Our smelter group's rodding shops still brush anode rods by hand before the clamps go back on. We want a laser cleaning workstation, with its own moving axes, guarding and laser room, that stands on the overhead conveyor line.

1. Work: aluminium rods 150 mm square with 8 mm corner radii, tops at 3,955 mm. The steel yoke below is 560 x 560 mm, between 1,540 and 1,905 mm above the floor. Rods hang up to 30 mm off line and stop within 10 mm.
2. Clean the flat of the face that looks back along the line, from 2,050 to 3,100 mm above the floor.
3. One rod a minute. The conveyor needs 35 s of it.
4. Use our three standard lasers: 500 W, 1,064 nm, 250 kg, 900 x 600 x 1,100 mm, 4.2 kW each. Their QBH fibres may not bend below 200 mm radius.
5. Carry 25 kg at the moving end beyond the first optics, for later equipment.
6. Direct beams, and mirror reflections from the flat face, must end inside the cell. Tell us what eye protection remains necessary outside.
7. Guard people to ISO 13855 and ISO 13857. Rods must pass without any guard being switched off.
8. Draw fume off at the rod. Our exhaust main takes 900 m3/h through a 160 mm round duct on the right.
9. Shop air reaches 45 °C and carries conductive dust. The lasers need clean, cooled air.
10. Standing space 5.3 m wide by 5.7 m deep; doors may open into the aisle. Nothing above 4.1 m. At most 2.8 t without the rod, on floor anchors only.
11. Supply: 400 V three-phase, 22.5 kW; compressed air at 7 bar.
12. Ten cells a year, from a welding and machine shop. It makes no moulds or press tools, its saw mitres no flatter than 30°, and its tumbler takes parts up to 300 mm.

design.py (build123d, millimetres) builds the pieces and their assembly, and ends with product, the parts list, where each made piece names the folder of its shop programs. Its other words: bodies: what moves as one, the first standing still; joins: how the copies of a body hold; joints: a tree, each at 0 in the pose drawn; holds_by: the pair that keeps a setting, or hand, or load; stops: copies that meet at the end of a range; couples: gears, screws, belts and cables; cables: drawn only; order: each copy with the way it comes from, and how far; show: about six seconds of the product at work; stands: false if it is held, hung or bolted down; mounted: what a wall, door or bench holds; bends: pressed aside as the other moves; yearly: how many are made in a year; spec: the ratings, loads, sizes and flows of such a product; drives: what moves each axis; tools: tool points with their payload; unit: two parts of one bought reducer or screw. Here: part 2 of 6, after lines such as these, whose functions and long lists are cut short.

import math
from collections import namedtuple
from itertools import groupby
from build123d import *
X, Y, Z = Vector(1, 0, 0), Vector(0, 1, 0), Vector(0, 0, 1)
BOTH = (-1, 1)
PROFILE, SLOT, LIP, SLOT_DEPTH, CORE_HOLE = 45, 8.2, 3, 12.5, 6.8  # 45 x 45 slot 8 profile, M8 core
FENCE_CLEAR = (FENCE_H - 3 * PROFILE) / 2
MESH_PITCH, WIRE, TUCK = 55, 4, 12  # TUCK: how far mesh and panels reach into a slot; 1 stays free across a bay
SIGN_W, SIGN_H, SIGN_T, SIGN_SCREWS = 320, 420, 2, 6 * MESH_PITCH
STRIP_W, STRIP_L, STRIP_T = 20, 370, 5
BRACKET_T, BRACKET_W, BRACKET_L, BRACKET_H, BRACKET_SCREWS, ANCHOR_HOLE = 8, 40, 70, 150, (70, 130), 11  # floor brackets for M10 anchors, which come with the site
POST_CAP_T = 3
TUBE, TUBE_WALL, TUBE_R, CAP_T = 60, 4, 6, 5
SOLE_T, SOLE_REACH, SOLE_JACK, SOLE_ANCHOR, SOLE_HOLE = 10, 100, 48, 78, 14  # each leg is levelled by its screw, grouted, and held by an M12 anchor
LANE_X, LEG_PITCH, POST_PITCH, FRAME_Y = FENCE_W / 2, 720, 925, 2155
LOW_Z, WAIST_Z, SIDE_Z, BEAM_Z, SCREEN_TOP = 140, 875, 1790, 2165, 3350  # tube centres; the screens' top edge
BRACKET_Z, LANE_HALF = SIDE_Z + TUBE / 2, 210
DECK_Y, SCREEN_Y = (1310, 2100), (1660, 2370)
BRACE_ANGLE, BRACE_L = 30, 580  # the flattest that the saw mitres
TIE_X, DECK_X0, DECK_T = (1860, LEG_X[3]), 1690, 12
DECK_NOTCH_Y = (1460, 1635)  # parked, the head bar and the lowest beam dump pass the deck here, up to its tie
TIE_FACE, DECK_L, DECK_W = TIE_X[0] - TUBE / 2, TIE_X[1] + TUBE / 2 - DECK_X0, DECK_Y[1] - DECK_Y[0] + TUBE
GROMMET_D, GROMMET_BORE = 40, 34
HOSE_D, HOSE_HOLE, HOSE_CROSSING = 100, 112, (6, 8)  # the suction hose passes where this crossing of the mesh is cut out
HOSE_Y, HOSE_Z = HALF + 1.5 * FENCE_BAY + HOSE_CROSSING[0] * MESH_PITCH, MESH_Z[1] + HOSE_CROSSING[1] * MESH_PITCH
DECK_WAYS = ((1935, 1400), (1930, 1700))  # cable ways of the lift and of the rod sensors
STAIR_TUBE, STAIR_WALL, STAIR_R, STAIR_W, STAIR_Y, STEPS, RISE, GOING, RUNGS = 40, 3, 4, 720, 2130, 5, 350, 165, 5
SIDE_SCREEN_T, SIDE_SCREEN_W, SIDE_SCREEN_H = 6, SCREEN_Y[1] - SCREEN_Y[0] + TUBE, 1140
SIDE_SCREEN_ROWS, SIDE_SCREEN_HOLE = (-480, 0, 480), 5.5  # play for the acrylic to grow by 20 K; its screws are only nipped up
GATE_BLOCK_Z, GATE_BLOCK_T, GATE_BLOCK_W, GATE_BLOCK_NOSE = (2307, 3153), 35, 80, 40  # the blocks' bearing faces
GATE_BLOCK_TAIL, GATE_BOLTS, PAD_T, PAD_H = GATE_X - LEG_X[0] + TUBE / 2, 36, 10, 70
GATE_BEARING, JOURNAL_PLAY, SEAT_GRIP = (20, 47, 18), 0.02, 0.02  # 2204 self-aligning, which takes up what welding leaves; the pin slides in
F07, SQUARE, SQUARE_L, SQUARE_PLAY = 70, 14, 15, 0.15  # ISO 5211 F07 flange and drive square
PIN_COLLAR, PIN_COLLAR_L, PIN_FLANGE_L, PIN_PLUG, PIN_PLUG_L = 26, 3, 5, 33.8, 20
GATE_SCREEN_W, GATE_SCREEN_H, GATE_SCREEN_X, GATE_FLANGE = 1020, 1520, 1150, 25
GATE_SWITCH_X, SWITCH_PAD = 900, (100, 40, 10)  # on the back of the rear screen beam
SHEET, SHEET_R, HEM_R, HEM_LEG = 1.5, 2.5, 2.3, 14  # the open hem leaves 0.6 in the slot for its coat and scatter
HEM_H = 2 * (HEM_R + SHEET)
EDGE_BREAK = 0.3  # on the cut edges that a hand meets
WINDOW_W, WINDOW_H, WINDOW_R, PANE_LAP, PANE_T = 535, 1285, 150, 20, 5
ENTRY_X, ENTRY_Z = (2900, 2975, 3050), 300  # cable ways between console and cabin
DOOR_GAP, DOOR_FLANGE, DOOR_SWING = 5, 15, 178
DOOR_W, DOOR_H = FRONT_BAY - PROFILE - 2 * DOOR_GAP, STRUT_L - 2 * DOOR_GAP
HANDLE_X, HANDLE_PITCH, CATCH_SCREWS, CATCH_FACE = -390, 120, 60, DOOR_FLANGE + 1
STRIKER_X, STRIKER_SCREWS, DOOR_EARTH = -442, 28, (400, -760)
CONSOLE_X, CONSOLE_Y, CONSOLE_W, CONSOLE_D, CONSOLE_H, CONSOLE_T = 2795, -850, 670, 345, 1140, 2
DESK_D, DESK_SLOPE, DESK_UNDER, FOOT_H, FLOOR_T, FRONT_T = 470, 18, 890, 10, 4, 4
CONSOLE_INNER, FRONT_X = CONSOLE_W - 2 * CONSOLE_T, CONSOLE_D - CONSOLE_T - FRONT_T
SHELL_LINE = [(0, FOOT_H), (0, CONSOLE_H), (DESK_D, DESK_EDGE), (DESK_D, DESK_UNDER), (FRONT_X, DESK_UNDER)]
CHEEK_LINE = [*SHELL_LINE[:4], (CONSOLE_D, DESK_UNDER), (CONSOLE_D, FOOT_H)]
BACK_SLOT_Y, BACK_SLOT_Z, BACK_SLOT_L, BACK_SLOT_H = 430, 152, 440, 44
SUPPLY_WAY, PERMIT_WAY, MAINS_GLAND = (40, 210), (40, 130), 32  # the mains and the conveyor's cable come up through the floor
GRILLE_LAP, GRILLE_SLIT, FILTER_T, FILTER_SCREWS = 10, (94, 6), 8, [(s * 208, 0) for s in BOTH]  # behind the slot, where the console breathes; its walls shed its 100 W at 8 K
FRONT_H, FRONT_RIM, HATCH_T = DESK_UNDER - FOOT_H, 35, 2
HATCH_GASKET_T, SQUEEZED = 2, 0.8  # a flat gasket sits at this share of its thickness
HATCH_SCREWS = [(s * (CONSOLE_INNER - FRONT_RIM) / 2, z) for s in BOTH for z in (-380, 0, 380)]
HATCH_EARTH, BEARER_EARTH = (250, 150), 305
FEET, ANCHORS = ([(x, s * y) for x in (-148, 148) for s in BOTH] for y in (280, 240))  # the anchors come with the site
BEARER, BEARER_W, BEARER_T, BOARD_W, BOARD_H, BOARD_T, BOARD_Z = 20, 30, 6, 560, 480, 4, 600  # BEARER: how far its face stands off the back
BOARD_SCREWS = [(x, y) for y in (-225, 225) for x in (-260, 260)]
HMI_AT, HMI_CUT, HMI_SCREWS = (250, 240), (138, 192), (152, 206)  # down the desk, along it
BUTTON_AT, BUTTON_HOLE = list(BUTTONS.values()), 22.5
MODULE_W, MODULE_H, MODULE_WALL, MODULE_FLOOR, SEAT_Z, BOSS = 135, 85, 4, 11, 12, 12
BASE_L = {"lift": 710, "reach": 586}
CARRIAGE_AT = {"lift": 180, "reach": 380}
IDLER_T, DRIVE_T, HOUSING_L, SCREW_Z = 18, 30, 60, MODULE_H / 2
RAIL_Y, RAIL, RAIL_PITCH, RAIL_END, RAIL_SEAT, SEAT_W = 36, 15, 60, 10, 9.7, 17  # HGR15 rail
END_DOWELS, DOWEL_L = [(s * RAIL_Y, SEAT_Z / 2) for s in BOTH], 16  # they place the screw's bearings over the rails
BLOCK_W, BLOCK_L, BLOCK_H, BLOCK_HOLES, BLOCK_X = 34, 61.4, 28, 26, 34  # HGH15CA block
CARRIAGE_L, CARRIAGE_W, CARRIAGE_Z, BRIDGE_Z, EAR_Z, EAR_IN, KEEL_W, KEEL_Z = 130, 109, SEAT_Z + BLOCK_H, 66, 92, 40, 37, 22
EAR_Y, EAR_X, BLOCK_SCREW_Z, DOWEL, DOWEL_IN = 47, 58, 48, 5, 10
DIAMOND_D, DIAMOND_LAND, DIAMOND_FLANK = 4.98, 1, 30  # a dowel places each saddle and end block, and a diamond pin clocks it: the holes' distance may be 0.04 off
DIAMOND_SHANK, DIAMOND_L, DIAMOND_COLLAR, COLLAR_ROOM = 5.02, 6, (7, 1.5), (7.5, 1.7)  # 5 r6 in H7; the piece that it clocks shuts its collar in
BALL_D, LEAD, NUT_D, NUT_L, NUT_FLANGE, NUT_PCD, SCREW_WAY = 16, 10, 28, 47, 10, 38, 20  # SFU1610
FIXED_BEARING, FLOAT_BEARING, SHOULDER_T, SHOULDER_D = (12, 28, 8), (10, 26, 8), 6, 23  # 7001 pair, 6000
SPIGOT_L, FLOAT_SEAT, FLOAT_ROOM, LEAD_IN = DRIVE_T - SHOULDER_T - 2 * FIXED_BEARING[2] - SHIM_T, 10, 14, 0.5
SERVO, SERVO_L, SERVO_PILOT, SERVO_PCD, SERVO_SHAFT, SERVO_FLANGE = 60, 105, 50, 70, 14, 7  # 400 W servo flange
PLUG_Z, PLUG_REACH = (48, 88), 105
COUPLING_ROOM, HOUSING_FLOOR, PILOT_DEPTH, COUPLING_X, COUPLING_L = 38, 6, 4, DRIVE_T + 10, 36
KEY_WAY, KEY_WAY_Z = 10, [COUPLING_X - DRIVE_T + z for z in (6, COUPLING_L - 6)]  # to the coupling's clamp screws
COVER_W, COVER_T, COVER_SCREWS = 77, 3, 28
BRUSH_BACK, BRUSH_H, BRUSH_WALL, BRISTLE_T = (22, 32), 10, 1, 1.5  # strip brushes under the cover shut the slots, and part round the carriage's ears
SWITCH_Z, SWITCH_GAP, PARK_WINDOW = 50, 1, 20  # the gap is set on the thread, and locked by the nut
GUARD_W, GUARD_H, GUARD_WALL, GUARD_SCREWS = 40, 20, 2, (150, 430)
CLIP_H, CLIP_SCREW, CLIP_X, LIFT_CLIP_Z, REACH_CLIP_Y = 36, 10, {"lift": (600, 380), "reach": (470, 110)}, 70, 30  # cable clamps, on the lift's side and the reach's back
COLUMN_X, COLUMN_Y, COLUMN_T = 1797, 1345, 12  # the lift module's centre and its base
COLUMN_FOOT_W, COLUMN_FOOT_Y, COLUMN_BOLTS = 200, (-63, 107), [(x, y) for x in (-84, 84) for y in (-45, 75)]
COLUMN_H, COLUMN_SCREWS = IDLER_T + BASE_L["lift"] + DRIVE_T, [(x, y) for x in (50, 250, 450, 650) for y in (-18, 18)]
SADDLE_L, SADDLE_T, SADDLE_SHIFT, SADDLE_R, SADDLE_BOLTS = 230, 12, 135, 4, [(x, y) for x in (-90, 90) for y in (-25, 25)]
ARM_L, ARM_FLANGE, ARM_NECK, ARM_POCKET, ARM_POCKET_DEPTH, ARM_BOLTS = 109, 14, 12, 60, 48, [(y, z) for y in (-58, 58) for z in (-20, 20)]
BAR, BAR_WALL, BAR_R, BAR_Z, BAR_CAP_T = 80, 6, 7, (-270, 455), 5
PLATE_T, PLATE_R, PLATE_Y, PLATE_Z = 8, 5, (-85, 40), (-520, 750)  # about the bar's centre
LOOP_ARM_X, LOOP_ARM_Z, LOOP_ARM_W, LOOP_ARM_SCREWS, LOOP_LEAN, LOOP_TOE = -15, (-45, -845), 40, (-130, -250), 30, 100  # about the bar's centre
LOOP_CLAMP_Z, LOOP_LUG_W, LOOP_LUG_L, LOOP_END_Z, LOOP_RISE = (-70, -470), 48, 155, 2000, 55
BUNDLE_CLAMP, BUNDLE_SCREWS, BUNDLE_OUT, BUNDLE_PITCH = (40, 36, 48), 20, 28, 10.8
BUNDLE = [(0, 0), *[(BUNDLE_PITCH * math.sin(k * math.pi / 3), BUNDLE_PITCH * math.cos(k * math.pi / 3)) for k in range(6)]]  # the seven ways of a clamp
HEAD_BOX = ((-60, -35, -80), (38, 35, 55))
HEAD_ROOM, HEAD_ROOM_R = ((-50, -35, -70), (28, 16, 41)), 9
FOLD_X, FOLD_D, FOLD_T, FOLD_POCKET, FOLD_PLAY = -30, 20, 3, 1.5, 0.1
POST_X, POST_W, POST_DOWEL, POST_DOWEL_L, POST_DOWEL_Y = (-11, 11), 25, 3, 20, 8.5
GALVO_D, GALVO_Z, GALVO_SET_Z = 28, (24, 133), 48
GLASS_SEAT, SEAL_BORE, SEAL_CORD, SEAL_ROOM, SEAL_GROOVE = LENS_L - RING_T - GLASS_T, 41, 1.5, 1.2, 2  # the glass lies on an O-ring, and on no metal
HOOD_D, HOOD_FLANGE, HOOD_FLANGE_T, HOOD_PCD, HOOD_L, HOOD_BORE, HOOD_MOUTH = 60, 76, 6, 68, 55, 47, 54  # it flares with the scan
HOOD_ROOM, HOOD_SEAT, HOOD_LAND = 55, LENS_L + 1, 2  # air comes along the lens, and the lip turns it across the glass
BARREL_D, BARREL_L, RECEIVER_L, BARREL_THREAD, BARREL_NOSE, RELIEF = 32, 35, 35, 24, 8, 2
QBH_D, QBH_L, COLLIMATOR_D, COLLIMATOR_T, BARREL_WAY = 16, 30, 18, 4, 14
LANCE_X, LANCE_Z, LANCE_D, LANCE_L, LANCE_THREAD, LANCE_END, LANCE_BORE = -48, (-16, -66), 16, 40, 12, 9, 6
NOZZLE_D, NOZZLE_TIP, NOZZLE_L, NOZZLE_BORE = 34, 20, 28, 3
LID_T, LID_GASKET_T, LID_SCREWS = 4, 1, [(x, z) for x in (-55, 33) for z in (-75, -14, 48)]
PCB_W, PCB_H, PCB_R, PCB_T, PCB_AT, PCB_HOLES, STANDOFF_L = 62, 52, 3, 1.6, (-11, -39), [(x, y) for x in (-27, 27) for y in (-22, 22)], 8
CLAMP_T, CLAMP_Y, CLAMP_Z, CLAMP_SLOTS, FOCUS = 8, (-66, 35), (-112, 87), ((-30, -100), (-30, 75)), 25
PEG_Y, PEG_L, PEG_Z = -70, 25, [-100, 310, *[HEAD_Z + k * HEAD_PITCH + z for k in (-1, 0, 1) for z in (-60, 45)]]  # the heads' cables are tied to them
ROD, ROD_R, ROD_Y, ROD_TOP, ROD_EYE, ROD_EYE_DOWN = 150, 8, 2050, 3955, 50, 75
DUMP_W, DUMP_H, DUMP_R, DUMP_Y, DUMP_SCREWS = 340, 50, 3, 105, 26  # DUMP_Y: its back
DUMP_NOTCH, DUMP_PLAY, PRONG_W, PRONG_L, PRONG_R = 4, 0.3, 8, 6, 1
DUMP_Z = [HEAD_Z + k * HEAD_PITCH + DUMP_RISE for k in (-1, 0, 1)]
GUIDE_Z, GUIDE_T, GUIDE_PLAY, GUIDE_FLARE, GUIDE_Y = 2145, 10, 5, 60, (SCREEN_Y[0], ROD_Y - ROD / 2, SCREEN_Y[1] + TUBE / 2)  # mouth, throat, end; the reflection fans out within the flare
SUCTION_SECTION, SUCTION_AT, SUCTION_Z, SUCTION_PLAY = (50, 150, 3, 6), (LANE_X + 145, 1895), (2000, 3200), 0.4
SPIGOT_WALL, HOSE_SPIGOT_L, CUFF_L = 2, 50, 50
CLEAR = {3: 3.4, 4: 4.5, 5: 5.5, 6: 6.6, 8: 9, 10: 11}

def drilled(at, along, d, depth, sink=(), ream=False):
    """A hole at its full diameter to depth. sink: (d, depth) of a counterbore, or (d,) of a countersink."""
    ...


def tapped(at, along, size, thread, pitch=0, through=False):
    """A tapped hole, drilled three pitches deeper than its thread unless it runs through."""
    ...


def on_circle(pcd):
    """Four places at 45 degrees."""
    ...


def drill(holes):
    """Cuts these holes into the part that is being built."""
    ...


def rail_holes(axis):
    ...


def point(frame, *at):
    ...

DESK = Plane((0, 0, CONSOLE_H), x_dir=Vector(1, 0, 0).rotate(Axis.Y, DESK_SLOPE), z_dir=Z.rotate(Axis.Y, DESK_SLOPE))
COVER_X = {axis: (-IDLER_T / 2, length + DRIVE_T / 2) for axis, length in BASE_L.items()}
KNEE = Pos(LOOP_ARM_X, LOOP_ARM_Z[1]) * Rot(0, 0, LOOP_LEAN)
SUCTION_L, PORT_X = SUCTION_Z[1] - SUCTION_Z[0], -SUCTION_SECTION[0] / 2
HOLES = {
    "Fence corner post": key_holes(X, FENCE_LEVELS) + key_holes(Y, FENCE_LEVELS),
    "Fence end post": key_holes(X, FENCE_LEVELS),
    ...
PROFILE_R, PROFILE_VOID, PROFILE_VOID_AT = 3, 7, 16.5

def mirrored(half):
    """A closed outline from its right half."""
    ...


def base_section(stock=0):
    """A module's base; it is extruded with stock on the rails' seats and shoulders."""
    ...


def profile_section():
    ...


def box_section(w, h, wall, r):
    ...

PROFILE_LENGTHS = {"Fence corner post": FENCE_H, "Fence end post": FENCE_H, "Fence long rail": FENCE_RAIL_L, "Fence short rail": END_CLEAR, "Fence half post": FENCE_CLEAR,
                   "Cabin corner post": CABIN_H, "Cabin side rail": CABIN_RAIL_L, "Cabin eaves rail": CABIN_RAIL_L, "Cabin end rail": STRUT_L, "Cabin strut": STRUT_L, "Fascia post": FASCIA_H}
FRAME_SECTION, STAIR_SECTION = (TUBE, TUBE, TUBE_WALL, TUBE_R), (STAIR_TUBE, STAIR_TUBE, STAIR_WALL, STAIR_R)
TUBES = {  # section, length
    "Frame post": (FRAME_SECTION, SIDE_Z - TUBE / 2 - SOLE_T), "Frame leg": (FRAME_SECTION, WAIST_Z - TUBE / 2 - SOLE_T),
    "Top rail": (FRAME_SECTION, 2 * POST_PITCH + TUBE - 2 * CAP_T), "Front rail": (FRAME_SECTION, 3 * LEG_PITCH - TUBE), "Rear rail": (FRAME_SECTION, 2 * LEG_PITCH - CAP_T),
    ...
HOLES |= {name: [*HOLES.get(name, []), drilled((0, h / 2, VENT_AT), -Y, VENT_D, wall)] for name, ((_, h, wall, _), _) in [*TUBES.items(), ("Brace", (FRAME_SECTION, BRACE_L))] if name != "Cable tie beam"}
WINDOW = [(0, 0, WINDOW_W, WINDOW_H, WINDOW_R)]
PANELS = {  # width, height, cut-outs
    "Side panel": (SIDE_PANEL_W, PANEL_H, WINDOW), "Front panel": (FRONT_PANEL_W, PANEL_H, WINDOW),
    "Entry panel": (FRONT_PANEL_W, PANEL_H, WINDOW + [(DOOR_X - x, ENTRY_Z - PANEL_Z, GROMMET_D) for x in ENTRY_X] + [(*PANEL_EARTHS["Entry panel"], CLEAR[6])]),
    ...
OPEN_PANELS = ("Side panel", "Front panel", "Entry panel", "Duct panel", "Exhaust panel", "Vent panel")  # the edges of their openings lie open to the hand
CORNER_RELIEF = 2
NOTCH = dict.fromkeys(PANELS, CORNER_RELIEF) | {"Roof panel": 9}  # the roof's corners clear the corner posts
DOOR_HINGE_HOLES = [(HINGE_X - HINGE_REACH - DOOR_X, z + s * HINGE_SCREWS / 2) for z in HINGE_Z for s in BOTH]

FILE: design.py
TRAYS = {  # width, height, flange, the edges that have one (by their outward angle), cut-outs
    "Door": (DOOR_W, DOOR_H, DOOR_FLANGE, (0, 90, 180, 270), WINDOW + [(x, y, CLEAR[5]) for x, y in DOOR_HINGE_HOLES] + [(HANDLE_X, s * HANDLE_PITCH / 2, CLEAR[6]) for s in BOTH]
             + [(STRIKER_X, s * STRIKER_SCREWS / 2, CLEAR[4]) for s in BOTH] + [(*DOOR_EARTH, CLEAR[6])]),
    "Gate screen": (GATE_SCREEN_W, GATE_SCREEN_H, GATE_FLANGE, (90, 180, 270),
                    [(GATE_SCREEN_X - GATE_SWITCH_X + s * STRIKER_SCREWS / 2, BEAM_Z - SCREEN_TOP + GATE_SCREEN_H / 2, CLEAR[4]) for s in BOTH])}


def spanning(xs, ys, r):
    return (sum(xs) / 2, sum(ys) / 2, xs[1] - xs[0], ys[1] - ys[0], r)


def cover_plate(axis):
    return (COVER_T, spanning((-IDLER_T, BASE_L[axis] + DRIVE_T), (-COVER_W / 2, COVER_W / 2), 2), [(x, s * COVER_SCREWS, CLEAR[4]) for x in COVER_X[axis] for s in BOTH])


def guide_line(side, wing=()):
    """A rod guide's corners, clockwise; its back lies on the ends of the beams."""
    face, (mouth, throat, end) = ROD / 2 + GUIDE_PLAY, GUIDE_Y
    corners = [(face + GUIDE_FLARE, mouth), (face, throat), (face, end), (LANE_HALF, end), *(wing or [(LANE_HALF, mouth)])]
    return [(LANE_X + side * out, y) for out, y in corners][::side]


def loop_arm_side(side):
    out, toe = side * LOOP_ARM_W / 2, point(KNEE, side * LOOP_ARM_W / 2, -LOOP_TOE)
    return [(LOOP_ARM_X + out, LOOP_ARM_Z[0]), (LOOP_ARM_X + out, LOOP_ARM_Z[1] + out * math.tan(math.radians(LOOP_LEAN / 2))), (toe.X, toe.Y)]


def horn_side(z, side):
    """The upper or lower corners of a horn, from the head plate out to a prong and into the fork."""
    inner, tip = z + side * (DUMP_H / 2 - DUMP_NOTCH + DUMP_PLAY / 2), DUMP_Y + PRONG_L
    outer = inner + side * PRONG_W
    return [(PLATE_Y[1], outer, PLATE_R), (tip, outer, PRONG_R), (tip, inner, PRONG_R), (DUMP_Y, inner)][::side]


def dump_edge(side):
    """A beam dump's upper or lower corners, clockwise, with the notch for a prong."""
    end, edge, notch, root = (side * size for size in (DUMP_W / 2, DUMP_H / 2, (PLATE_T + DUMP_PLAY) / 2, DUMP_H / 2 - DUMP_NOTCH))
    return [(-end, edge, DUMP_R), (-notch, edge, PRONG_R), (-notch, root), (notch, root), (notch, edge, PRONG_R), (end, edge, DUMP_R)]


HEAD_PLATE_LINE = [*[(PLATE_Y[0], z, PLATE_R) for z in PLATE_Z], *[corner for z in DUMP_Z[::-1] for side in (1, -1) for corner in horn_side(z, side)], (PLATE_Y[1], PLATE_Z[0], PLATE_R)]
DECK_NOTCH = [(x, y - DECK_Y[0] + TUBE / 2) for y, side in zip(DECK_NOTCH_Y, (1, -1)) for x in (0, TIE_FACE - DECK_X0)[::side]]
DECK_LINE = [(x, y, TUBE_R) for x, y in ((DECK_L, 0), (0, 0), *DECK_NOTCH, (0, DECK_W), (DECK_L, DECK_W))]
GUIDE_WING = [(LANE_HALF, DECK_Y[1] - TUBE / 2), (TIE_FACE - LANE_X, DECK_Y[1] - TUBE / 2), (TIE_FACE - LANE_X, GUIDE_Y[0])]
HATCH_EDGE, HATCH_WAY = (0, 0, CONSOLE_INNER - 12, FRONT_H - 12, 5), (0, 0, CONSOLE_INNER - 2 * FRONT_RIM, FRONT_H - 2 * FRONT_RIM, 10)
GRILLE_EDGE = (0, 0, BACK_SLOT_L + 2 * GRILLE_LAP, BACK_SLOT_H + 2 * GRILLE_LAP, 5)
LID_EDGE = spanning((HEAD_BOX[0][0], HEAD_BOX[1][0]), (HEAD_BOX[0][2], HEAD_BOX[1][2]), 1)
ROOM_OUTLINE = spanning((HEAD_ROOM[0][0], HEAD_ROOM[1][0]), (HEAD_ROOM[0][2], HEAD_ROOM[1][2]), HEAD_ROOM_R)
PLATES = {  # thickness, outline, cut-outs
    "Foot plate": (SOLE_T, spanning((-TUBE / 2, SOLE_REACH), (-TUBE / 2, TUBE / 2), TUBE_R), [(SOLE_ANCHOR, 0, SOLE_HOLE)]),
    "Left rod guide": (GUIDE_T, guide_line(-1), []),
    "Right rod guide": (GUIDE_T, guide_line(1, GUIDE_WING), [(*SUCTION_AT, SUCTION_SECTION[0] + SUCTION_PLAY, SUCTION_SECTION[1] + SUCTION_PLAY, SUCTION_SECTION[3])]),
    "Duct cap": (SUCTION_SECTION[2], (0, 0, *SUCTION_SECTION[:2], SUCTION_SECTION[3]), []),
    "Switch pad": (SWITCH_PAD[2], (0, 0, *SWITCH_PAD[:2], 3), []),
    "Loop lug": (PLATE_T, (0, BEAM_Z - TUBE / 2 - LOOP_END_Z - LOOP_LUG_L / 2, LOOP_LUG_W, LOOP_LUG_L, 2), []),
    "Loop arm": (PLATE_T, loop_arm_side(1) + loop_arm_side(-1)[::-1], [(LOOP_ARM_X, z, CLEAR[6]) for z in LOOP_ARM_SCREWS]),
    "Hatch gasket": (HATCH_GASKET_T, HATCH_EDGE, [HATCH_WAY, *[(x, y, CLEAR[4]) for x, y in HATCH_SCREWS]]),
    "Lid gasket": (LID_GASKET_T, LID_EDGE, [ROOM_OUTLINE, *[(x, y, CLEAR[3]) for x, y in LID_SCREWS]]),
    "Tube cap": (CAP_T, (0, 0, TUBE, TUBE, TUBE_R), []),
    "Deck": (DECK_T, DECK_LINE, [(x - DECK_X0, y - DECK_Y[0] + TUBE / 2, GROMMET_D) for x, y in DECK_WAYS]),
    "Gate pad": (PAD_T, (0, 0, TUBE, PAD_H, 3), []),
    "Side screen": (SIDE_SCREEN_T, (0, 0, SIDE_SCREEN_W, SIDE_SCREEN_H, 3), [(s * (SIDE_SCREEN_W - TUBE) / 2, z, SIDE_SCREEN_HOLE) for s in BOTH for z in SIDE_SCREEN_ROWS]),
    "Warning plate": (SIGN_T, (0, 0, SIGN_W, SIGN_H, 5), [(0, s * SIGN_SCREWS / 2, CLEAR[5]) for s in BOTH]),
    "Sign strip": (STRIP_T, (0, 0, STRIP_W, STRIP_L, 3), []),
    "Window": (PANE_T, (0, 0, WINDOW_W + 2 * PANE_LAP, WINDOW_H + 2 * PANE_LAP, WINDOW_R + PANE_LAP), []),
    "Console floor": (FLOOR_T, (0, 0, FRONT_X - CONSOLE_T, CONSOLE_INNER, 1), [*[(x, y, CLEAR[8]) for x, y in FEET], *[(x, y, ANCHOR_HOLE) for x, y in ANCHORS]]),
    "Console front": (FRONT_T, (0, 0, CONSOLE_INNER, FRONT_H, 1), [HATCH_WAY]),
    "Console hatch": (HATCH_T, HATCH_EDGE, [(x, y, CLEAR[4]) for x, y in HATCH_SCREWS] + [(*HATCH_EARTH, CLEAR[6])]),
    "Mounting plate": (BOARD_T, (0, 0, BOARD_W, BOARD_H, 5), [(x, y, CLEAR[6]) for x, y in BOARD_SCREWS]),
    "Slot grille": (CONSOLE_T, GRILLE_EDGE,
                    [((a - 1.5) * (GRILLE_SLIT[0] + 6), 2 * b * GRILLE_SLIT[1], *GRILLE_SLIT, 2) for a in range(4) for b in (-1, 0, 1)] + [(x, y, CLEAR[4]) for x, y in FILTER_SCREWS]),
    "Lift cover": cover_plate("lift"), "Reach cover": cover_plate("reach"),
    "Column plate": (COLUMN_T, spanning((-MODULE_W / 2, MODULE_W / 2), (0, COLUMN_H), 1), []),
    "Column foot": (COLUMN_T, spanning((-COLUMN_FOOT_W / 2, COLUMN_FOOT_W / 2), COLUMN_FOOT_Y, 6), [(x, y, CLEAR[10] + 1) for x, y in COLUMN_BOLTS]),
    "Bar cap": (BAR_CAP_T, (0, 0, BAR, BAR, BAR_R), []), "Bar bottom": (BAR_CAP_T, (0, 0, BAR, BAR, BAR_R), []),
    "Head plate": (PLATE_T, HEAD_PLATE_LINE, []), "Beam dump": (PLATE_T, dump_edge(1) + dump_edge(-1), []),
    "Head clamp": (CLAMP_T, spanning(CLAMP_Y, CLAMP_Z, 5), [(y, z, 2 * FOCUS + 7, 7, 3) for y, z in CLAMP_SLOTS]),
    "Head lid": (LID_T, LID_EDGE, [])}
OPEN_PLATES = ("Deck", "Head plate", "Slot grille", "Warning plate", "Console hatch", "Column plate", "Lift cover", "Reach cover",
               "Left rod guide", "Right rod guide", "Loop arm", "Sign strip", "Beam dump")  # their edges lie open to the hand, and they are too long to tumble
CHEEK_CUTS = {"Near cheek": [], "Far cheek": [(x - CONSOLE_X, ENTRY_Z, GROMMET_D) for x in ENTRY_X]}
HMI_HOLES = [(HMI_AT[0] + a * HMI_SCREWS[0] / 2, HMI_AT[1] + b * HMI_SCREWS[1] / 2) for a in BOTH for b in BOTH]
DESK_CUTS = [*[(x, y, CLEAR[4]) for x, y in HMI_HOLES], (*HMI_AT, *HMI_CUT, 3), *[(x, y, BUTTON_HOLE) for x, y in BUTTON_AT]]


def flat(edge, cuts=()):
    """A sketch of one outline, a shape or a list of corners, less its cut-outs."""
    with BuildSketch() as sketch:
        for shape, mode in [(edge, Mode.ADD), *[(cut, Mode.SUBTRACT) for cut in cuts]]:
            if isinstance(shape, list):
                add(outline(shape), mode=mode)
                continue
            with Locations(shape[:2]):
                if len(shape) == 3:
                    Circle(shape[2] / 2, mode=mode)
                else:
                    RectangleRounded(*shape[2:], mode=mode)
    return sketch.sketch


def bend_section(radius, angle):
    """A bend in sheet of the cabin's thickness that starts at the origin and turns up."""
    with BuildSketch() as section:
        with Locations((0, radius + SHEET)):
            Circle(radius + SHEET)
            Circle(radius, mode=Mode.SUBTRACT)
        Rectangle(radius + SHEET, (radius + SHEET) * angle / 90, align=Align.MIN, mode=Mode.INTERSECT)
    return section.sketch


def outline(points):
    """A sketch through corners (x, y) or, rounded, (x, y, radius)."""
    with BuildSketch() as sketch:
        with BuildLine():
            Polyline(*[p[:2] for p in points], close=True)
        make_face()
        for x, y, radius in (p for p in points if len(p) == 3):
            fillet(sketch.vertices().sort_by_distance((x, y))[0], radius)
    return sketch.sketch


def block(low, high, mode=Mode.ADD):
    """A box between two corners, in the part that is being built."""
    with Locations(low):
        Box(*(b - a for a, b in zip(low, high)), align=Align.MIN, mode=mode)


def rod(d, start, way, length, mode=Mode.ADD):
    """A cylinder from a point along a direction, in the part that is being built."""
    with Locations(Plane(start, z_dir=way)):
        Cylinder(d / 2, length, align=(Align.CENTER, Align.CENTER, Align.MIN), mode=mode)


def turned(points):
    """Revolves (radius, z) points about z, in the part that is being built."""
    revolve(Plane.XZ * outline(points), Axis.Z)


def seat(d, start, way, depth):
    """A bored seat with its lead-in, in the part that is being built."""
    rod(d, start, way, depth, Mode.SUBTRACT)
    with Locations(Plane(start, z_dir=way)):
        Cone(d / 2 + LEAD_IN, d / 2, LEAD_IN, align=(Align.CENTER, Align.CENTER, Align.MIN), mode=Mode.SUBTRACT)


def rims(part, outer=True):
    """The cut edges on both sides of a sheet: its openings and its outline, without the round holes that screws and grommets cover."""
    wires = [wire for face in part.faces().filter_by(Plane.XY) for wire in (face.wires() if outer else face.inner_wires())]
    return [edge for wire in wires for edge in wire.edges() if not edge.is_closed]


def bent_rims(part, thickness):
    """The same for a bent sheet."""
    across = part.edges().filter_by(lambda edge: math.isclose(edge.length, thickness, abs_tol=0.001))
    cut_faces = part.faces().filter_by(lambda face: any(edge in across for edge in face.edges()))
    return [edge for edge in cut_faces.edges() if edge not in across and not edge.is_closed]


# ================================================================ made pieces: lengths of stock and cut sheet
def make_profile(name):
    with BuildPart() as part:
        extrude(profile_section(), PROFILE_LENGTHS[name], dir=Z)
        drill(HOLES[name])
    return part.part


def make_tube(name):
    section, length = TUBES[name]
    with BuildPart() as part:
        extrude(box_section(*section), length, dir=Z)
        drill(HOLES.get(name, []))
    return part.part


def make_plate(name):
    thickness, edge, cuts = PLATES[name]
    with BuildPart() as part:
        extrude(flat(edge, cuts), thickness, dir=Z)
        if name in OPEN_PLATES:
            chamfer(rims(part), EDGE_BREAK)
        drill(HOLES.get(name, []))
    return part.part


def make_panel(name):
    """A panel of cabin or fence, with a mitred open hem on each edge."""
    width, height, cuts = PANELS[name]
    w, h, notch = width - HEM_H, height - HEM_H, 2 * NOTCH[name]
    with BuildPart() as part:
        with BuildSketch():
            Rectangle(w, h - notch)
            Rectangle(w - notch, h)
            for cut in cuts:
                add(flat(cut), mode=Mode.SUBTRACT)
        extrude(amount=SHEET)
        for angle, reach, length in ((0, w, h), (90, h, w), (180, w, h), (270, h, w)):
            edge, length = Rot(0, 0, angle) * Pos(reach / 2, 0, 0), length - notch
            extrude(edge * Plane.XZ.location * bend_section(HEM_R, 180), length / 2, both=True)
            leg = outline([(0, -length / 2), (0, length / 2), (-HEM_LEG, length / 2 - HEM_LEG - 1), (-HEM_LEG, HEM_LEG + 1 - length / 2)])
            extrude(edge * Pos(0, 0, HEM_H - SHEET) * leg, SHEET, dir=Z)
        if name in OPEN_PANELS:
            chamfer(rims(part, outer=False), EDGE_BREAK)
    return part.part


def make_tray(name):
    """A sheet with square flanges."""
    width, height, flange, edges, cuts = TRAYS[name]
    outer = SHEET_R + SHEET
    w, h = width - 2 * outer, height - 2 * outer
    with BuildPart() as part:
        with BuildSketch():
            Rectangle(w, h - 2 * CORNER_RELIEF)
            Rectangle(w - 2 * CORNER_RELIEF, h)
            for cut in cuts:
                add(flat(cut), mode=Mode.SUBTRACT)
        extrude(amount=SHEET)
        for angle in edges:
            reach, length = (h, w) if angle % 180 else (w, h)
            edge, length = Rot(0, 0, angle) * Pos(reach / 2, 0, 0), length - 2 * CORNER_RELIEF
            extrude(edge * Plane.XZ.location * bend_section(SHEET_R, 90), length / 2, both=True)
            with Locations(edge):
                block((SHEET_R, -length / 2, outer), (outer, length / 2, flange))
        chamfer(bent_rims(part, SHEET), EDGE_BREAK)
    return part.part


def make_brace():
    slope = math.radians(BRACE_ANGLE)
    with BuildPart() as part:
        extrude(Pos(0, 0, -TUBE) * box_section(*FRAME_SECTION), BRACE_L + 3 * TUBE, dir=Z)
        split(bisect_by=Plane((0, 0, 0), z_dir=(-math.sin(slope), 0, math.cos(slope))))
        split(bisect_by=Plane((0, 0, BRACE_L), z_dir=(math.cos(slope), 0, math.sin(slope))), keep=Keep.BOTTOM)
        drill(HOLES["Brace"])
    return part.part


# ================================================================ made pieces: gate and console
def make_gate_block():
    with BuildPart() as part:
        extrude(flat(spanning((-GATE_BLOCK_TAIL, GATE_BLOCK_NOSE), (-GATE_BLOCK_W / 2, GATE_BLOCK_W / 2), 3)), GATE_BLOCK_T, dir=-Z)
        seat(GATE_BEARING[1] - SEAT_GRIP, (0, 0, 0), -Z, GATE_BEARING[2])
        rod(GATE_BEARING[1] - 6, (0, 0, 0), -Z, GATE_BLOCK_T, Mode.SUBTRACT)
        drill(HOLES["Gate block"])
    return part.part

def make_gate_pin():
    journal, flange = (GATE_BEARING[0] - JOURNAL_PLAY) / 2, PIN_COLLAR_L + PIN_FLANGE_L
    end, top = -GATE_BLOCK_T - SQUARE_L, flange + PIN_PLUG_L
    with BuildPart() as part:
        turned([(0, end), (journal - 1, end), (journal, end + 1), (journal, 0), (PIN_COLLAR / 2, 0), (PIN_COLLAR / 2, PIN_COLLAR_L), (STAIR_TUBE / 2, PIN_COLLAR_L),
                (STAIR_TUBE / 2, flange), (PIN_PLUG / 2, flange), (PIN_PLUG / 2, top - 1), (PIN_PLUG / 2 - 1, top), (0, top)])
        with BuildSketch(Plane.XY.offset(end)):
            Circle(journal + 1)
            RectangleRounded(SQUARE - SQUARE_PLAY, SQUARE - SQUARE_PLAY, 2, mode=Mode.SUBTRACT)
        extrude(amount=SQUARE_L + 1, mode=Mode.SUBTRACT)
    return part.part


def make_console_shell():
    with BuildPart() as part:
        with BuildSketch(Plane.XZ.offset(-CONSOLE_T)):
            with BuildLine():
                FilletPolyline(*SHELL_LINE, radius=2 * CONSOLE_T)
                offset(amount=CONSOLE_T, side=Side.RIGHT)
            make_face()
            with Locations((0, FOOT_H)):
                Rectangle(4 * CONSOLE_T, 2 * CONSOLE_T, align=(Align.CENTER, Align.MAX), mode=Mode.SUBTRACT)
        extrude(amount=CONSOLE_INNER, dir=Y)
        extrude(Plane.YZ * flat((BACK_SLOT_Y, BACK_SLOT_Z, BACK_SLOT_L, BACK_SLOT_H, 10)), CONSOLE_T, dir=X, mode=Mode.SUBTRACT)
        for cut in DESK_CUTS:
            extrude(DESK * flat(cut), CONSOLE_T, dir=-DESK.z_dir, mode=Mode.SUBTRACT)
        chamfer(bent_rims(part, CONSOLE_T), EDGE_BREAK)
    return part.part


def make_cheek(name):
    with BuildPart() as part:
        with BuildSketch() as side:
            add(outline(CHEEK_LINE))
            fillet(side.vertices(), 2 * CONSOLE_T)
            for cut in CHEEK_CUTS[name]:
                add(flat(cut), mode=Mode.SUBTRACT)
        extrude(amount=CONSOLE_T, dir=Z)
        chamfer(rims(part), EDGE_BREAK)
    return part.part


def make_console_bearer():
    with BuildPart() as part:
        block((-BEARER_T / 2, -BEARER_W / 2, 0), (BEARER_T / 2, BEARER_W / 2, CONSOLE_INNER))
        drill(HOLES["Console bearer"])
    return part.part


# ================================================================ made pieces: the linear modules
def make_base(axis):
    with BuildPart() as part:
        extrude(Plane.YZ * base_section(), BASE_L[axis], dir=X)
        drill(HOLES[f"{axis.title()} base"])
    return part.part


def make_carriage():
    half = [(KEEL_W / 2, KEEL_Z), (KEEL_W / 2, CARRIAGE_Z), (CARRIAGE_W / 2, CARRIAGE_Z), (CARRIAGE_W / 2, EAR_Z), (EAR_IN, EAR_Z), (EAR_IN, BRIDGE_Z)]
    with BuildPart() as part:
        extrude(Plane.YZ * outline(mirrored(half)), CARRIAGE_L / 2, both=True)
        seat(NUT_D, (CARRIAGE_L / 2, 0, SCREW_Z), -X, NUT_L + 1)
        rod(SCREW_WAY, (CARRIAGE_L / 2, 0, SCREW_Z), -X, CARRIAGE_L, Mode.SUBTRACT)
        drill(HOLES["Carriage"])
    return part.part


COLLAR_AT = {"Idler block": ((0, *END_DOWELS[1]), -X), "Drive block": ((0, *END_DOWELS[1]), X), "Lift saddle": ((EAR_Y, 0, 0), Z), "Reach saddle": ((SADDLE_SHIFT, EAR_Y, 0), Z)}


def collar_room(name):
    """The recess for a diamond pin's collar, in the part that is being built."""
    rod(COLLAR_ROOM[0], *COLLAR_AT[name], COLLAR_ROOM[1], Mode.SUBTRACT)


def make_idler_block():
    with BuildPart() as part:
        block((-IDLER_T, -MODULE_W / 2, 0), (0, MODULE_W / 2, MODULE_H))
        seat(FLOAT_BEARING[1], (0, 0, SCREW_Z), -X, FLOAT_SEAT)
        rod(SCREW_WAY, (0, 0, SCREW_Z), -X, FLOAT_ROOM, Mode.SUBTRACT)
        drill(HOLES["Idler block"])
        collar_room("Idler block")
    return part.part


def make_drive_block():
    with BuildPart() as part:
        block((0, -MODULE_W / 2, 0), (DRIVE_T, MODULE_W / 2, MODULE_H))
        seat(FIXED_BEARING[1], (DRIVE_T, 0, SCREW_Z), -X, DRIVE_T - SHOULDER_T)
        rod(SHOULDER_D, (0, 0, SCREW_Z), X, DRIVE_T, Mode.SUBTRACT)
        drill(HOLES["Drive block"])
        collar_room("Drive block")
    return part.part


HOUSING_SPIGOT = FIXED_BEARING[1] - 0.04


def make_motor_housing():
    """Its spigot centres it in the drive block and, over a shim, clamps the bearings' outer rings."""
    with BuildPart() as part:
        block((-SERVO / 2, -SERVO / 2, 0), (SERVO / 2, SERVO / 2, HOUSING_L))
        rod(HOUSING_SPIGOT, (0, 0, 0), -Z, SPIGOT_L)
        chamfer(part.edges().group_by(Axis.Z)[0], LEAD_IN)
        seat(SERVO_PILOT, (0, 0, HOUSING_L), -Z, PILOT_DEPTH)
        rod(COUPLING_ROOM, (0, 0, HOUSING_FLOOR), Z, HOUSING_L, Mode.SUBTRACT)
        rod(SHOULDER_D, (0, 0, -SPIGOT_L), Z, HOUSING_L, Mode.SUBTRACT)
        drill(HOLES["Motor housing"])
    return part.part


def make_switch_guard():
    with BuildPart() as part:
        extrude(Plane.YZ * box_section(GUARD_H, GUARD_W, GUARD_WALL, GUARD_WALL + 0.5), BASE_L["reach"], dir=X)
        drill(HOLES["Switch guard"])
    return part.part


SADDLE_OUTLINE = {name: spanning((-SADDLE_L / 2, end), (-MODULE_W / 2, MODULE_W / 2), SADDLE_R) for name, end in (("Lift saddle", SADDLE_L / 2), ("Reach saddle", SADDLE_SHIFT + EAR_X + 12))}
LONG_SADDLE = "Reach saddle"  # too long to tumble, so its edges are chamfered


def make_saddle(name):
    with BuildPart() as part:
        extrude(flat(SADDLE_OUTLINE[name]), SADDLE_T, dir=Z)
        if name == LONG_SADDLE:
            chamfer(rims(part), LEAD_IN)
        drill(HOLES[name])
        collar_room(name)
    return part.part


def make_arm():
    with BuildPart() as part:
        block((-ARM_L, -MODULE_W / 2, 0), (0, MODULE_W / 2, MODULE_H))
        chamfer(part.edges().filter_by(Axis.Z).group_by(Axis.X)[-1], ARM_NECK)
        rod(ARM_POCKET, (0, 0, SCREW_Z), -X, ARM_POCKET_DEPTH, Mode.SUBTRACT)
        rod(ARM_POCKET, (-ARM_L, 0, SCREW_Z), X, ARM_POCKET_DEPTH, Mode.SUBTRACT)
        drill(HOLES["Arm"])
    return part.part


def make_head_bar():
    with BuildPart() as part:
        extrude(Pos(0, 0, BAR_Z[0]) * box_section(BAR, BAR, BAR_WALL, BAR_R), BAR_Z[1] - BAR_Z[0], dir=Z)
        drill(HOLES["Head bar"])
    return part.part


# ================================================================ made pieces: the extraction
OUTLET_AT = (-PORT_X, 0, HOSE_Z - SUCTION_Z[0])


def make_suction_duct():
    """It stands beside the rod, with a row of ports along all that is cleaned."""
    with BuildPart() as part:
        extrude(box_section(*SUCTION_SECTION), SUCTION_L, dir=Z)
        rod(HOSE_D - 2 * SPIGOT_WALL, OUTLET_AT, -X, SUCTION_SECTION[2], Mode.SUBTRACT)
        drill(HOLES["Suction duct"])
    return part.part


def make_hose_spigot():
    with BuildPart() as part:
        rod(HOSE_D, (0, 0, 0), Z, HOSE_SPIGOT_L)
        rod(HOSE_D - 2 * SPIGOT_WALL, (0, 0, 0), Z, HOSE_SPIGOT_L, Mode.SUBTRACT)
    return part.part


# ================================================================ made pieces: the heads
def make_head_housing():
    """The optics' room is sealed; the air in the front wall's gallery cools it."""
    with BuildPart() as part:
        block(*HEAD_BOX)
        extrude(Plane.XZ.offset(-HEAD_ROOM[0][1]) * flat(ROOM_OUTLINE), HEAD_ROOM[1][1] - HEAD_ROOM[0][1], dir=Y, mode=Mode.SUBTRACT)
        seat(GALVO_D, (0, 0, HEAD_BOX[1][2]), -Z, HEAD_BOX[1][2] - HEAD_ROOM[1][2])
        drill(HOLES["Head housing"])
    return part.part


FOLD_NORMAL = Vector(1, 0, -1).normalized()
FOLD_FACE = -FOLD_NORMAL * (FOLD_T - FOLD_POCKET)  # the middle of the pocket's rim


def make_mirror_post():
    """Two dowels place it under the roof, and the mirror lies in its pocket."""
    with BuildPart() as part:
        block((POST_X[0], -POST_W / 2, POST_X[0]), (POST_X[1], POST_W / 2, HEAD_ROOM[1][2]))
        split(bisect_by=Plane(FOLD_FACE, z_dir=-FOLD_NORMAL))
        rod(FOLD_D + FOLD_PLAY, FOLD_FACE, -FOLD_NORMAL, FOLD_POCKET, Mode.SUBTRACT)
        drill(HOLES["Mirror post"])
    return part.part


def make_lens_hood():
    bore = HOOD_ROOM / 2
    with BuildPart() as part:
        turned([(bore + LEAD_IN, 0), (HOOD_FLANGE / 2, 0), (HOOD_FLANGE / 2, HOOD_FLANGE_T), (HOOD_D / 2, HOOD_FLANGE_T), (HOOD_D / 2, HOOD_L - 1), (HOOD_D / 2 - 1, HOOD_L),
                (HOOD_MOUTH / 2, HOOD_L), (HOOD_BORE / 2, HOOD_SEAT + HOOD_LAND), (HOOD_BORE / 2, HOOD_SEAT), (bore, HOOD_SEAT), (bore, LEAD_IN)])
        drill(HOLES["Lens hood"])
    return part.part


def make_collimator_barrel():
    r, nose, lens = BARREL_D / 2, BARREL_THREAD / 2, COLLIMATOR_D / 2 + 0.03
    with BuildPart() as part:
        turned([(BARREL_WAY / 2, -BARREL_L), (r - 1, -BARREL_L), (r, 1 - BARREL_L), (r, 0), (nose - 1, 0), (nose - 1, RELIEF), (nose, RELIEF), (nose, BARREL_NOSE - 0.8),
                (nose - 0.8, BARREL_NOSE), (lens, BARREL_NOSE), (lens, BARREL_NOSE - COLLIMATOR_T), (BARREL_WAY / 2, BARREL_NOSE - COLLIMATOR_T)])
        drill(HOLES["Collimator barrel"])
    return part.part


def make_air_lance():
    r = LANCE_THREAD / 2
    end = [(LANCE_BORE / 2, LANCE_END), (r - 0.8, LANCE_END), (r, LANCE_END - 0.8), (r, RELIEF), (r - 0.8, RELIEF), (r - 0.8, 0), (LANCE_D / 2, 0)]
    with BuildPart() as part:
        turned([*[(a, -b) for a, b in end], *[(a, LANCE_L + b) for a, b in reversed(end)]])
    return part.part


NOZZLE_COLLAR = 14
NOZZLE_THREAD = tapped((0, 0, 0), Z, LANCE_THREAD, LANCE_END + 2, 1)


def make_air_nozzle():
    with BuildPart() as part:
        turned([(0, 0), (NOZZLE_D / 2, 0), (NOZZLE_D / 2, NOZZLE_COLLAR), (NOZZLE_TIP / 2, NOZZLE_L), (0, NOZZLE_L)])
        drill([NOZZLE_THREAD, drilled((0, 0, 0), Z, NOZZLE_BORE, NOZZLE_L)])
    return part.part


def make_scanner_board():
    with BuildPart() as part:
        extrude(flat((0, 0, PCB_W, PCB_H, PCB_R), [(x, y, 3.2) for x, y in PCB_HOLES]), PCB_T, dir=Z)
    return part.part


# ================================================================ standard parts
CAP_HEAD = {3: (5.5, 2.5), 4: (7, 3), 5: (8.5, 4), 6: (10, 5), 8: (13, 6), 10: (16, 8)}  # diameter, key
BUTTON_HEAD = {3: (5.7, 1.65, 2), 4: (7.6, 2.2, 2.5), 5: (9.5, 2.75, 3), 6: (10.5, 3.3, 4), 8: (14, 4.4, 5)}  # diameter, height, key


def hexagon(across):
    with BuildSketch() as sketch:
        RegularPolygon(across / 2, 6, major_radius=False)
    return sketch.sketch


def make_screw(standard):
    """A socket screw or a stud, by its standard name."""
    kind, size = standard.split(" M")
    d, length = map(int, size.split("x"))
    shank = [(0, -length), (d / 2 - 0.4, -length), (d / 2, 0.4 - length)]
    with BuildPart() as part:
        if kind == "ISO4762":
            (head, key), top = CAP_HEAD[d], d
            turned([*shank, (d / 2, 0), (head / 2, 0), (head / 2, 0.9 * d), (head / 2 - 0.1 * d, d), (0, d)])
        elif kind == "ISO7380":
            head, top, key = BUTTON_HEAD[d]
            turned([*shank, (d / 2, 0), (head / 2, 0), (head / 2, 0.15 * top), (0.4 * head, 0.6 * top), (0.24 * head, top), (0, top)])
        elif kind == "ISO10642":
            top, key = 0, BUTTON_HEAD[d][2]
            turned([*shank, (d / 2, -0.62 * d), (1.12 * d, 0), (0, 0)])
        else:
            top, key = 0, d / 2
            turned([*shank, (d / 2, 0), (0, 0)])
        if kind != "ROD":
            extrude(Pos(0, 0, top) * hexagon(key), 0.35 * d, dir=-Z, mode=Mode.SUBTRACT)
    return part.part


def make_ring(bore, outside, width):
    """A washer, standoff, lock nut, bearing ring or, without a bore, a dowel or a disc of glass."""
    with BuildPart() as part:
        rod(outside, (0, 0, 0), Z, width)
        if bore:
            rod(bore, (0, 0, 0), Z, width, Mode.SUBTRACT)
    return part.part


def make_diamond_pin():
    """Its round shank is pressed in up to the collar; its head bears on two lands, and is relieved along y, toward the dowel."""
    shank, collar, head, flank = DIAMOND_SHANK / 2, DIAMOND_COLLAR[0] / 2, DIAMOND_D / 2, math.tan(math.radians(DIAMOND_FLANK))
    root, top = DIAMOND_COLLAR[1], DIAMOND_COLLAR[1] + DIAMOND_L
    waist = DIAMOND_LAND / 2 + flank * math.sqrt(head ** 2 - (DIAMOND_LAND / 2) ** 2)
    with BuildPart() as part:
        turned([(0, -DOWEL_IN), (shank - LEAD_IN, -DOWEL_IN), (shank, LEAD_IN - DOWEL_IN), (shank, 0), (collar, 0), (collar, root),
                (head, root), (head, top - 2 * LEAD_IN), (head - LEAD_IN, top), (0, top)])
        with BuildSketch(Plane.XY.offset(root)):
            Circle(DOWEL)
            Polygon((waist / flank, 0), (0, waist), (-waist / flank, 0), (0, -waist), align=None, mode=Mode.SUBTRACT)
        extrude(amount=DIAMOND_L, mode=Mode.SUBTRACT)
    return part.part


def make_inner_ring(bore, outside, width):
    return make_ring(bore, bore + 0.32 * (outside - bore), width)


def make_outer_ring(bore, outside, width):
    return make_ring(bore + 0.32 * (outside - bore) + 0.1, outside, width)


def make_o_ring():
    with BuildPart() as part:
        Torus((SEAL_BORE + SEAL_CORD) / 2, SEAL_CORD / 2)
    return part.part


def make_nut(d, across, height):
    with BuildPart() as part:
        extrude(hexagon(across), height, dir=Z)
        rod(d, (0, 0, 0), Z, height, Mode.SUBTRACT)
    return part.part


def make_lock_nut(d, across, height, overall):
    """With a nylon insert."""
    with BuildPart() as part:
        extrude(hexagon(across), height, dir=Z)
        rod(0.93 * across, (0, 0, 0), Z, overall)
        rod(d, (0, 0, 0), Z, overall, Mode.SUBTRACT)
    return part.part


LUG_T, LUG_L, LUG_D = 1, 20, 6


def make_lug():
    """A ring lug with a toothed face; its barrel points along x."""
    with BuildPart() as part:
        rod(12, (0, 0, 0), Z, LUG_T)
        block((0, -LUG_D / 2, 0), (LUG_L, LUG_D / 2, LUG_T))
        rod(LUG_D, (LUG_L / 2, 0, LUG_D / 2 + 0.2), X, LUG_L / 2)
        rod(6.4, (0, 0, 0), Z, LUG_T, Mode.SUBTRACT)
    return part.part


def make_floor_bracket():
    """z = 0 lies on the post, and y = 0 on the floor."""
    with BuildPart() as part:
        block((-BRACKET_W / 2, 0, 0), (BRACKET_W / 2, BRACKET_H, BRACKET_T))
        block((-BRACKET_W / 2, 0, 0), (BRACKET_W / 2, BRACKET_T, BRACKET_L))
        for y in BRACKET_SCREWS:
            rod(CLEAR[6], (0, y, 0), Z, BRACKET_T, Mode.SUBTRACT)
        rod(ANCHOR_HOLE, (0, 0, BRACKET_L / 2), Y, BRACKET_T, Mode.SUBTRACT)
    return part.part


def make_post_cap():
    """Its peg goes into the profile's core."""
    with BuildPart() as part:
        extrude(flat((0, 0, PROFILE, PROFILE, PROFILE_R)), POST_CAP_T, dir=Z)
        chamfer(part.edges().group_by(Axis.Z)[-1], 1)
        rod(CORE_HOLE + 0.08, (0, 0, 0), -Z, 10)
    return part.part


def make_key_plug():
    r = KEY_WAY / 2 + 0.04
    with BuildPart() as part:
        turned([(r - 1, -6), (r - 0.4, -6), (r, -5), (r, 0), (r + 1.5, 0), (r + 1, 1.2), (0, 1.2), (0, 0), (r - 1, 0)])
    return part.part


def make_cable_peg():
    with BuildPart() as part:
        extrude(hexagon(8), PEG_L, dir=Z)
        rod(5, (0, 0, 0), -Z, PLATE_T - 1)
    return part.part


def make_cable_clamp():
    """It grips three cables one above the other; they run along y."""
    with BuildPart() as part:
        block((-8, -8, 0), (CLIP_SCREW + 6, 8, CLIP_H))
        extrude(Plane.XZ * flat((0, CLIP_H / 2, 8.6, 26, 4)), 8, both=True, mode=Mode.SUBTRACT)
        rod(CLEAR[4], (CLIP_SCREW, 0, 0), Z, CLIP_H, Mode.SUBTRACT)
    return part.part


def make_fibre_clamp():
    """A split block whose rubber liner grips seven leads; they run along y."""
    w, l, h = BUNDLE_CLAMP
    with BuildPart() as part:
        extrude(Plane.XZ * flat((0, h / 2, w, h, 3), [(x, BUNDLE_OUT + z, 10.2) for x, z in BUNDLE]), l / 2, both=True)
        for s in BOTH:
            rod(5, (0, s * BUNDLE_SCREWS / 2, 0), Z, 10, Mode.SUBTRACT)
    return part.part


def make_mains_gland():
    r = MAINS_GLAND / 2
    with BuildPart() as part:
        extrude(hexagon(36), 6, dir=Z)
        turned([(0, -10), (r, -10), (r, 10), (r + 3, 10), (r + 3, 26), (r - 2, 34), (0, 34)])
        rod(20.4, (0, 0, -10), Z, 44, Mode.SUBTRACT)
    return part.part


def make_slot_nut(d):
    """For slot 8; z = 0 bears on the lips, and the slot runs along y."""
    with BuildPart() as part:
        block((-8, -6, -4), (8, 6, 0))
        block((-4, -6, 0), (4, 6, 2.5))
        rod(d, (0, 0, -4), Z, 6.5, Mode.SUBTRACT)
    return part.part


def make_gland():
    with BuildPart() as part:
        extrude(hexagon(15), 3.5, dir=Z)
        turned([(3.5, -8), (6, -8), (6, 5.5), (8.4, 5.5), (8.4, 16), (6, 22), (3.5, 22)])
        rod(7, (0, 0, -8), Z, 30, Mode.SUBTRACT)
    return part.part


def make_grommet(wall, hole=GROMMET_D, way=GROMMET_BORE):
    """Slit, so that it goes round the cables; its lip snaps behind the wall."""
    r, bore = hole / 2, way / 2
    with BuildPart() as part:
        turned([(bore, -wall - 3), (r - 0.5, -wall - 3), (r + 0.8, -wall), (r, -wall), (r, 0), (r + 4, 0), (r + 4, 3), (bore, 3)])
    return part.part


def make_studded(d, height, stud, stud_length):
    """A buffer or a foot on its stud."""
    with BuildPart() as part:
        turned([(0, -stud_length), (stud / 2, -stud_length), (stud / 2, 0), (d / 2, 0), (d / 2, height - 1), (d / 2 - 1, height), (0, height)])
    return part.part


def make_mesh(clear, crossing=None):
    """Two layers of wire, which together fill the slot; square wire."""
    across, high = (2 * int((size / 2 - WIRE) / MESH_PITCH) + 1 for size in (clear + 2 * WIRE, FENCE_CLEAR))
    with BuildPart() as part:
        with BuildSketch():
            with GridLocations(MESH_PITCH, 0, across, 1):
                Rectangle(WIRE, FENCE_CLEAR + 2 * TUCK)
        extrude(amount=-WIRE)
        with BuildSketch():
            with GridLocations(0, MESH_PITCH, 1, high):
                Rectangle(clear + 2 * TUCK, WIRE)
        extrude(amount=WIRE)
        if crossing:
            with Locations((-crossing[0] * MESH_PITCH, crossing[1] * MESH_PITCH)):
                Box(2 * MESH_PITCH - WIRE, 2 * MESH_PITCH - WIRE, 2 * WIRE, mode=Mode.SUBTRACT)
    return part.part


# ================================================================ bought units of the modules
RAIL_LINE = [(RAIL / 2, 0), (RAIL / 2, 6), (RAIL / 2 - 2, 8), (RAIL / 2 - 2, 10), (RAIL / 2, 12), (RAIL / 2, RAIL)]


def make_rail(axis):
    with BuildPart() as part:
        extrude(Plane.YZ.offset(RAIL_END) * outline(mirrored(RAIL_LINE)), BASE_L[axis] - 2 * RAIL_END, dir=X)
        drill([drilled((x, 0, RAIL), -Z, CLEAR[4], RAIL, (7.5, RAIL - RAIL_SEAT)) for x in rail_holes(axis)])
    return part.part


GUIDE_THREADS = [(a * BLOCK_HOLES / 2, b * BLOCK_HOLES / 2) for a in BOTH for b in BOTH]


def grease_nipple(at, way):
    """In the part that is being built; the grease gun reaches it with the cover off."""
    rod(3.5, at, way, 4)
    rod(6, Vector(at) + way * 4, way, 3)


def make_guide_block():
    with BuildPart() as part:
        block((-BLOCK_L / 2, -BLOCK_W / 2, 4.3), (BLOCK_L / 2, BLOCK_W / 2, BLOCK_H))
        grease_nipple((BLOCK_L / 2, 0, BLOCK_H - 6), X)
        extrude(Plane.YZ * outline(mirrored([(y + 0.03, z + 0.03 * (z == RAIL)) for y, z in RAIL_LINE])), BLOCK_L, both=True, mode=Mode.SUBTRACT)
        for x, y in GUIDE_THREADS:
            rod(4, (x, y, BLOCK_H), -Z, 6, Mode.SUBTRACT)
    return part.part


LOCK_NUT_X, SCREW_TIP = SHOULDER_T + 2 * FIXED_BEARING[2], COUPLING_X + 16


def make_ball_screw(axis):
    """Its ends come machined; the ball track is left undrawn."""
    with BuildPart() as part:
        rod(FLOAT_BEARING[0] + 0.01, (-FLOAT_SEAT - 2, 0, 0), X, FLOAT_SEAT + 2)
        rod(FLOAT_BEARING[0], (0, 0, 0), X, BASE_L[axis] + SCREW_TIP)
        rod(FIXED_BEARING[0], (0, 0, 0), X, BASE_L[axis] + DRIVE_T)
        rod(BALL_D, (-1, 0, 0), X, BASE_L[axis] + SHOULDER_T + 1)
    return part.part


def make_ball_nut():
    with BuildPart() as part:
        with BuildSketch(Plane.YZ):
            Circle(24)
            Rectangle(40, 48, mode=Mode.INTERSECT)
            with Locations(*on_circle(NUT_PCD), (0, NUT_PCD / 2), (0, -NUT_PCD / 2)):
                Circle(CLEAR[5] / 2, mode=Mode.SUBTRACT)
        extrude(amount=NUT_FLANGE)
        rod(NUT_D - 0.03, (0, 0, 0), -X, NUT_L)
        grease_nipple((NUT_FLANGE / 2, 0, 23.5), Z)
        rod(BALL_D + 0.06, (-NUT_L, 0, 0), X, NUT_L + NUT_FLANGE, Mode.SUBTRACT)
    return part.part


def make_coupling():
    with BuildPart() as part:
        middle = COUPLING_L / 2
        turned([(FLOAT_BEARING[0] / 2, 0), (15, 0), (15, 12), (14, 12), (14, COUPLING_L - 12), (15, COUPLING_L - 12), (15, COUPLING_L),
                (SERVO_SHAFT / 2, COUPLING_L), (SERVO_SHAFT / 2, middle), (FLOAT_BEARING[0] / 2, middle)])
    return part.part


def make_servo():
    """Flange at z = 0, brake and encoder at the far end, two plugs on short leads toward x."""
    with BuildPart() as part:
        with BuildSketch():
            RectangleRounded(SERVO, SERVO, 4)
        extrude(amount=SERVO_L)
        chamfer(part.edges().group_by(Axis.Z)[-1], 2)
        for x, y in on_circle(SERVO_PCD):
            rod(CLEAR[5], (x, y, 0), Z, SERVO_FLANGE, Mode.SUBTRACT)
            with Locations((x + math.copysign(2, x), y + math.copysign(2, y), SERVO_FLANGE)):
                Box(14, 14, SERVO_L, align=(Align.CENTER, Align.CENTER, Align.MIN), mode=Mode.SUBTRACT)
        rod(SERVO_PILOT - 0.02, (0, 0, 0), -Z, 3)
        block((SERVO / 2, -12, PLUG_Z[0] - 10), (SERVO / 2 + 10, 12, PLUG_Z[1] + 10))
        for z in PLUG_Z:
            rod(6, (SERVO / 2, 0, z), X, PLUG_REACH - SERVO / 2)
            block((PLUG_REACH - 24, -7, z - 7), (PLUG_REACH, 7, z + 7))
        rod(SERVO_SHAFT + 0.06, (0, 0, -3), Z, 90, Mode.SUBTRACT)
        rod(31, (0, 0, 14.9), Z, 45.2, Mode.SUBTRACT)
    return part.part


def make_servo_rotor():
    with BuildPart() as part:
        rod(SERVO_SHAFT, (0, 0, -30), Z, 115)
        rod(30, (0, 0, 15), Z, 45)
    return part.part


SWITCH_IN, SWITCH_OUT = MODULE_W / 2 - CARRIAGE_W / 2 - SWITCH_GAP, 14


def make_proximity_switch(d, across):
    with BuildPart() as part:
        rod(d, (0, 0, -SWITCH_IN), Z, SWITCH_IN + SWITCH_OUT)
        extrude(hexagon(across), 4, dir=Z)
    return part.part


def make_brush(axis):
    """A thin channel that holds the bristles, which are drawn as a sheet, pressed aside where the carriage stands."""
    (inner, outer), length, gap = BRUSH_BACK, BASE_L[axis], CARRIAGE_L / 2 + 2
    with BuildPart() as part:
        block((0.5, inner, -BRUSH_H / 2), (length - 0.5, outer, BRUSH_H / 2))
        block((0, inner, BRUSH_WALL - BRUSH_H / 2), (length, outer - 2 * BRUSH_WALL, BRUSH_H / 2 - BRUSH_WALL), Mode.SUBTRACT)
        block((0.5, outer, -BRISTLE_T / 2), (length - 0.5, MODULE_W / 2 - BOSS, BRISTLE_T / 2))
        block((CARRIAGE_AT[axis] - gap, EAR_IN, -BRUSH_H), (CARRIAGE_AT[axis] + gap, MODULE_W, BRUSH_H), Mode.SUBTRACT)
    return part.part


def make_box_unit(size, holes, d=4.5):
    """A small unit that is screwed down through its body."""
    with BuildPart() as part:
        extrude(flat((0, 0, size[0], size[1], 3), [(x, y, d) for x, y in holes]), size[2], dir=Z)
    return part.part


# ================================================================ bought units of the heads
def make_galvanometer():
    with BuildPart() as part:
        r, low, high, top = GALVO_D / 2 - 0.015, *GALVO_Z, HEAD_BOX[1][2]
        turned([(2.53, low), (r, low), (r, top), (r + 3, top), (r + 3, top + 3), (r, top + 3), (r, high - 1), (r - 1, high), (0, high), (0, 110.1), (2.53, 110.1),
                (2.53, 90.1), (6.3, 90.1), (6.3, 39.9), (2.53, 39.9)])
    return part.part


def make_scan_mirror():
    """The galvanometer's rotor with its mirror, which turns the beam from x to y."""
    with BuildPart() as part:
        rod(5, (0, 0, 8), Z, 102)
        rod(12, (0, 0, 40), Z, 50)
        with Locations(Rot(0, 0, 45)):
            block((-11, -2, -8), (11, 0, 9))
    return part.part
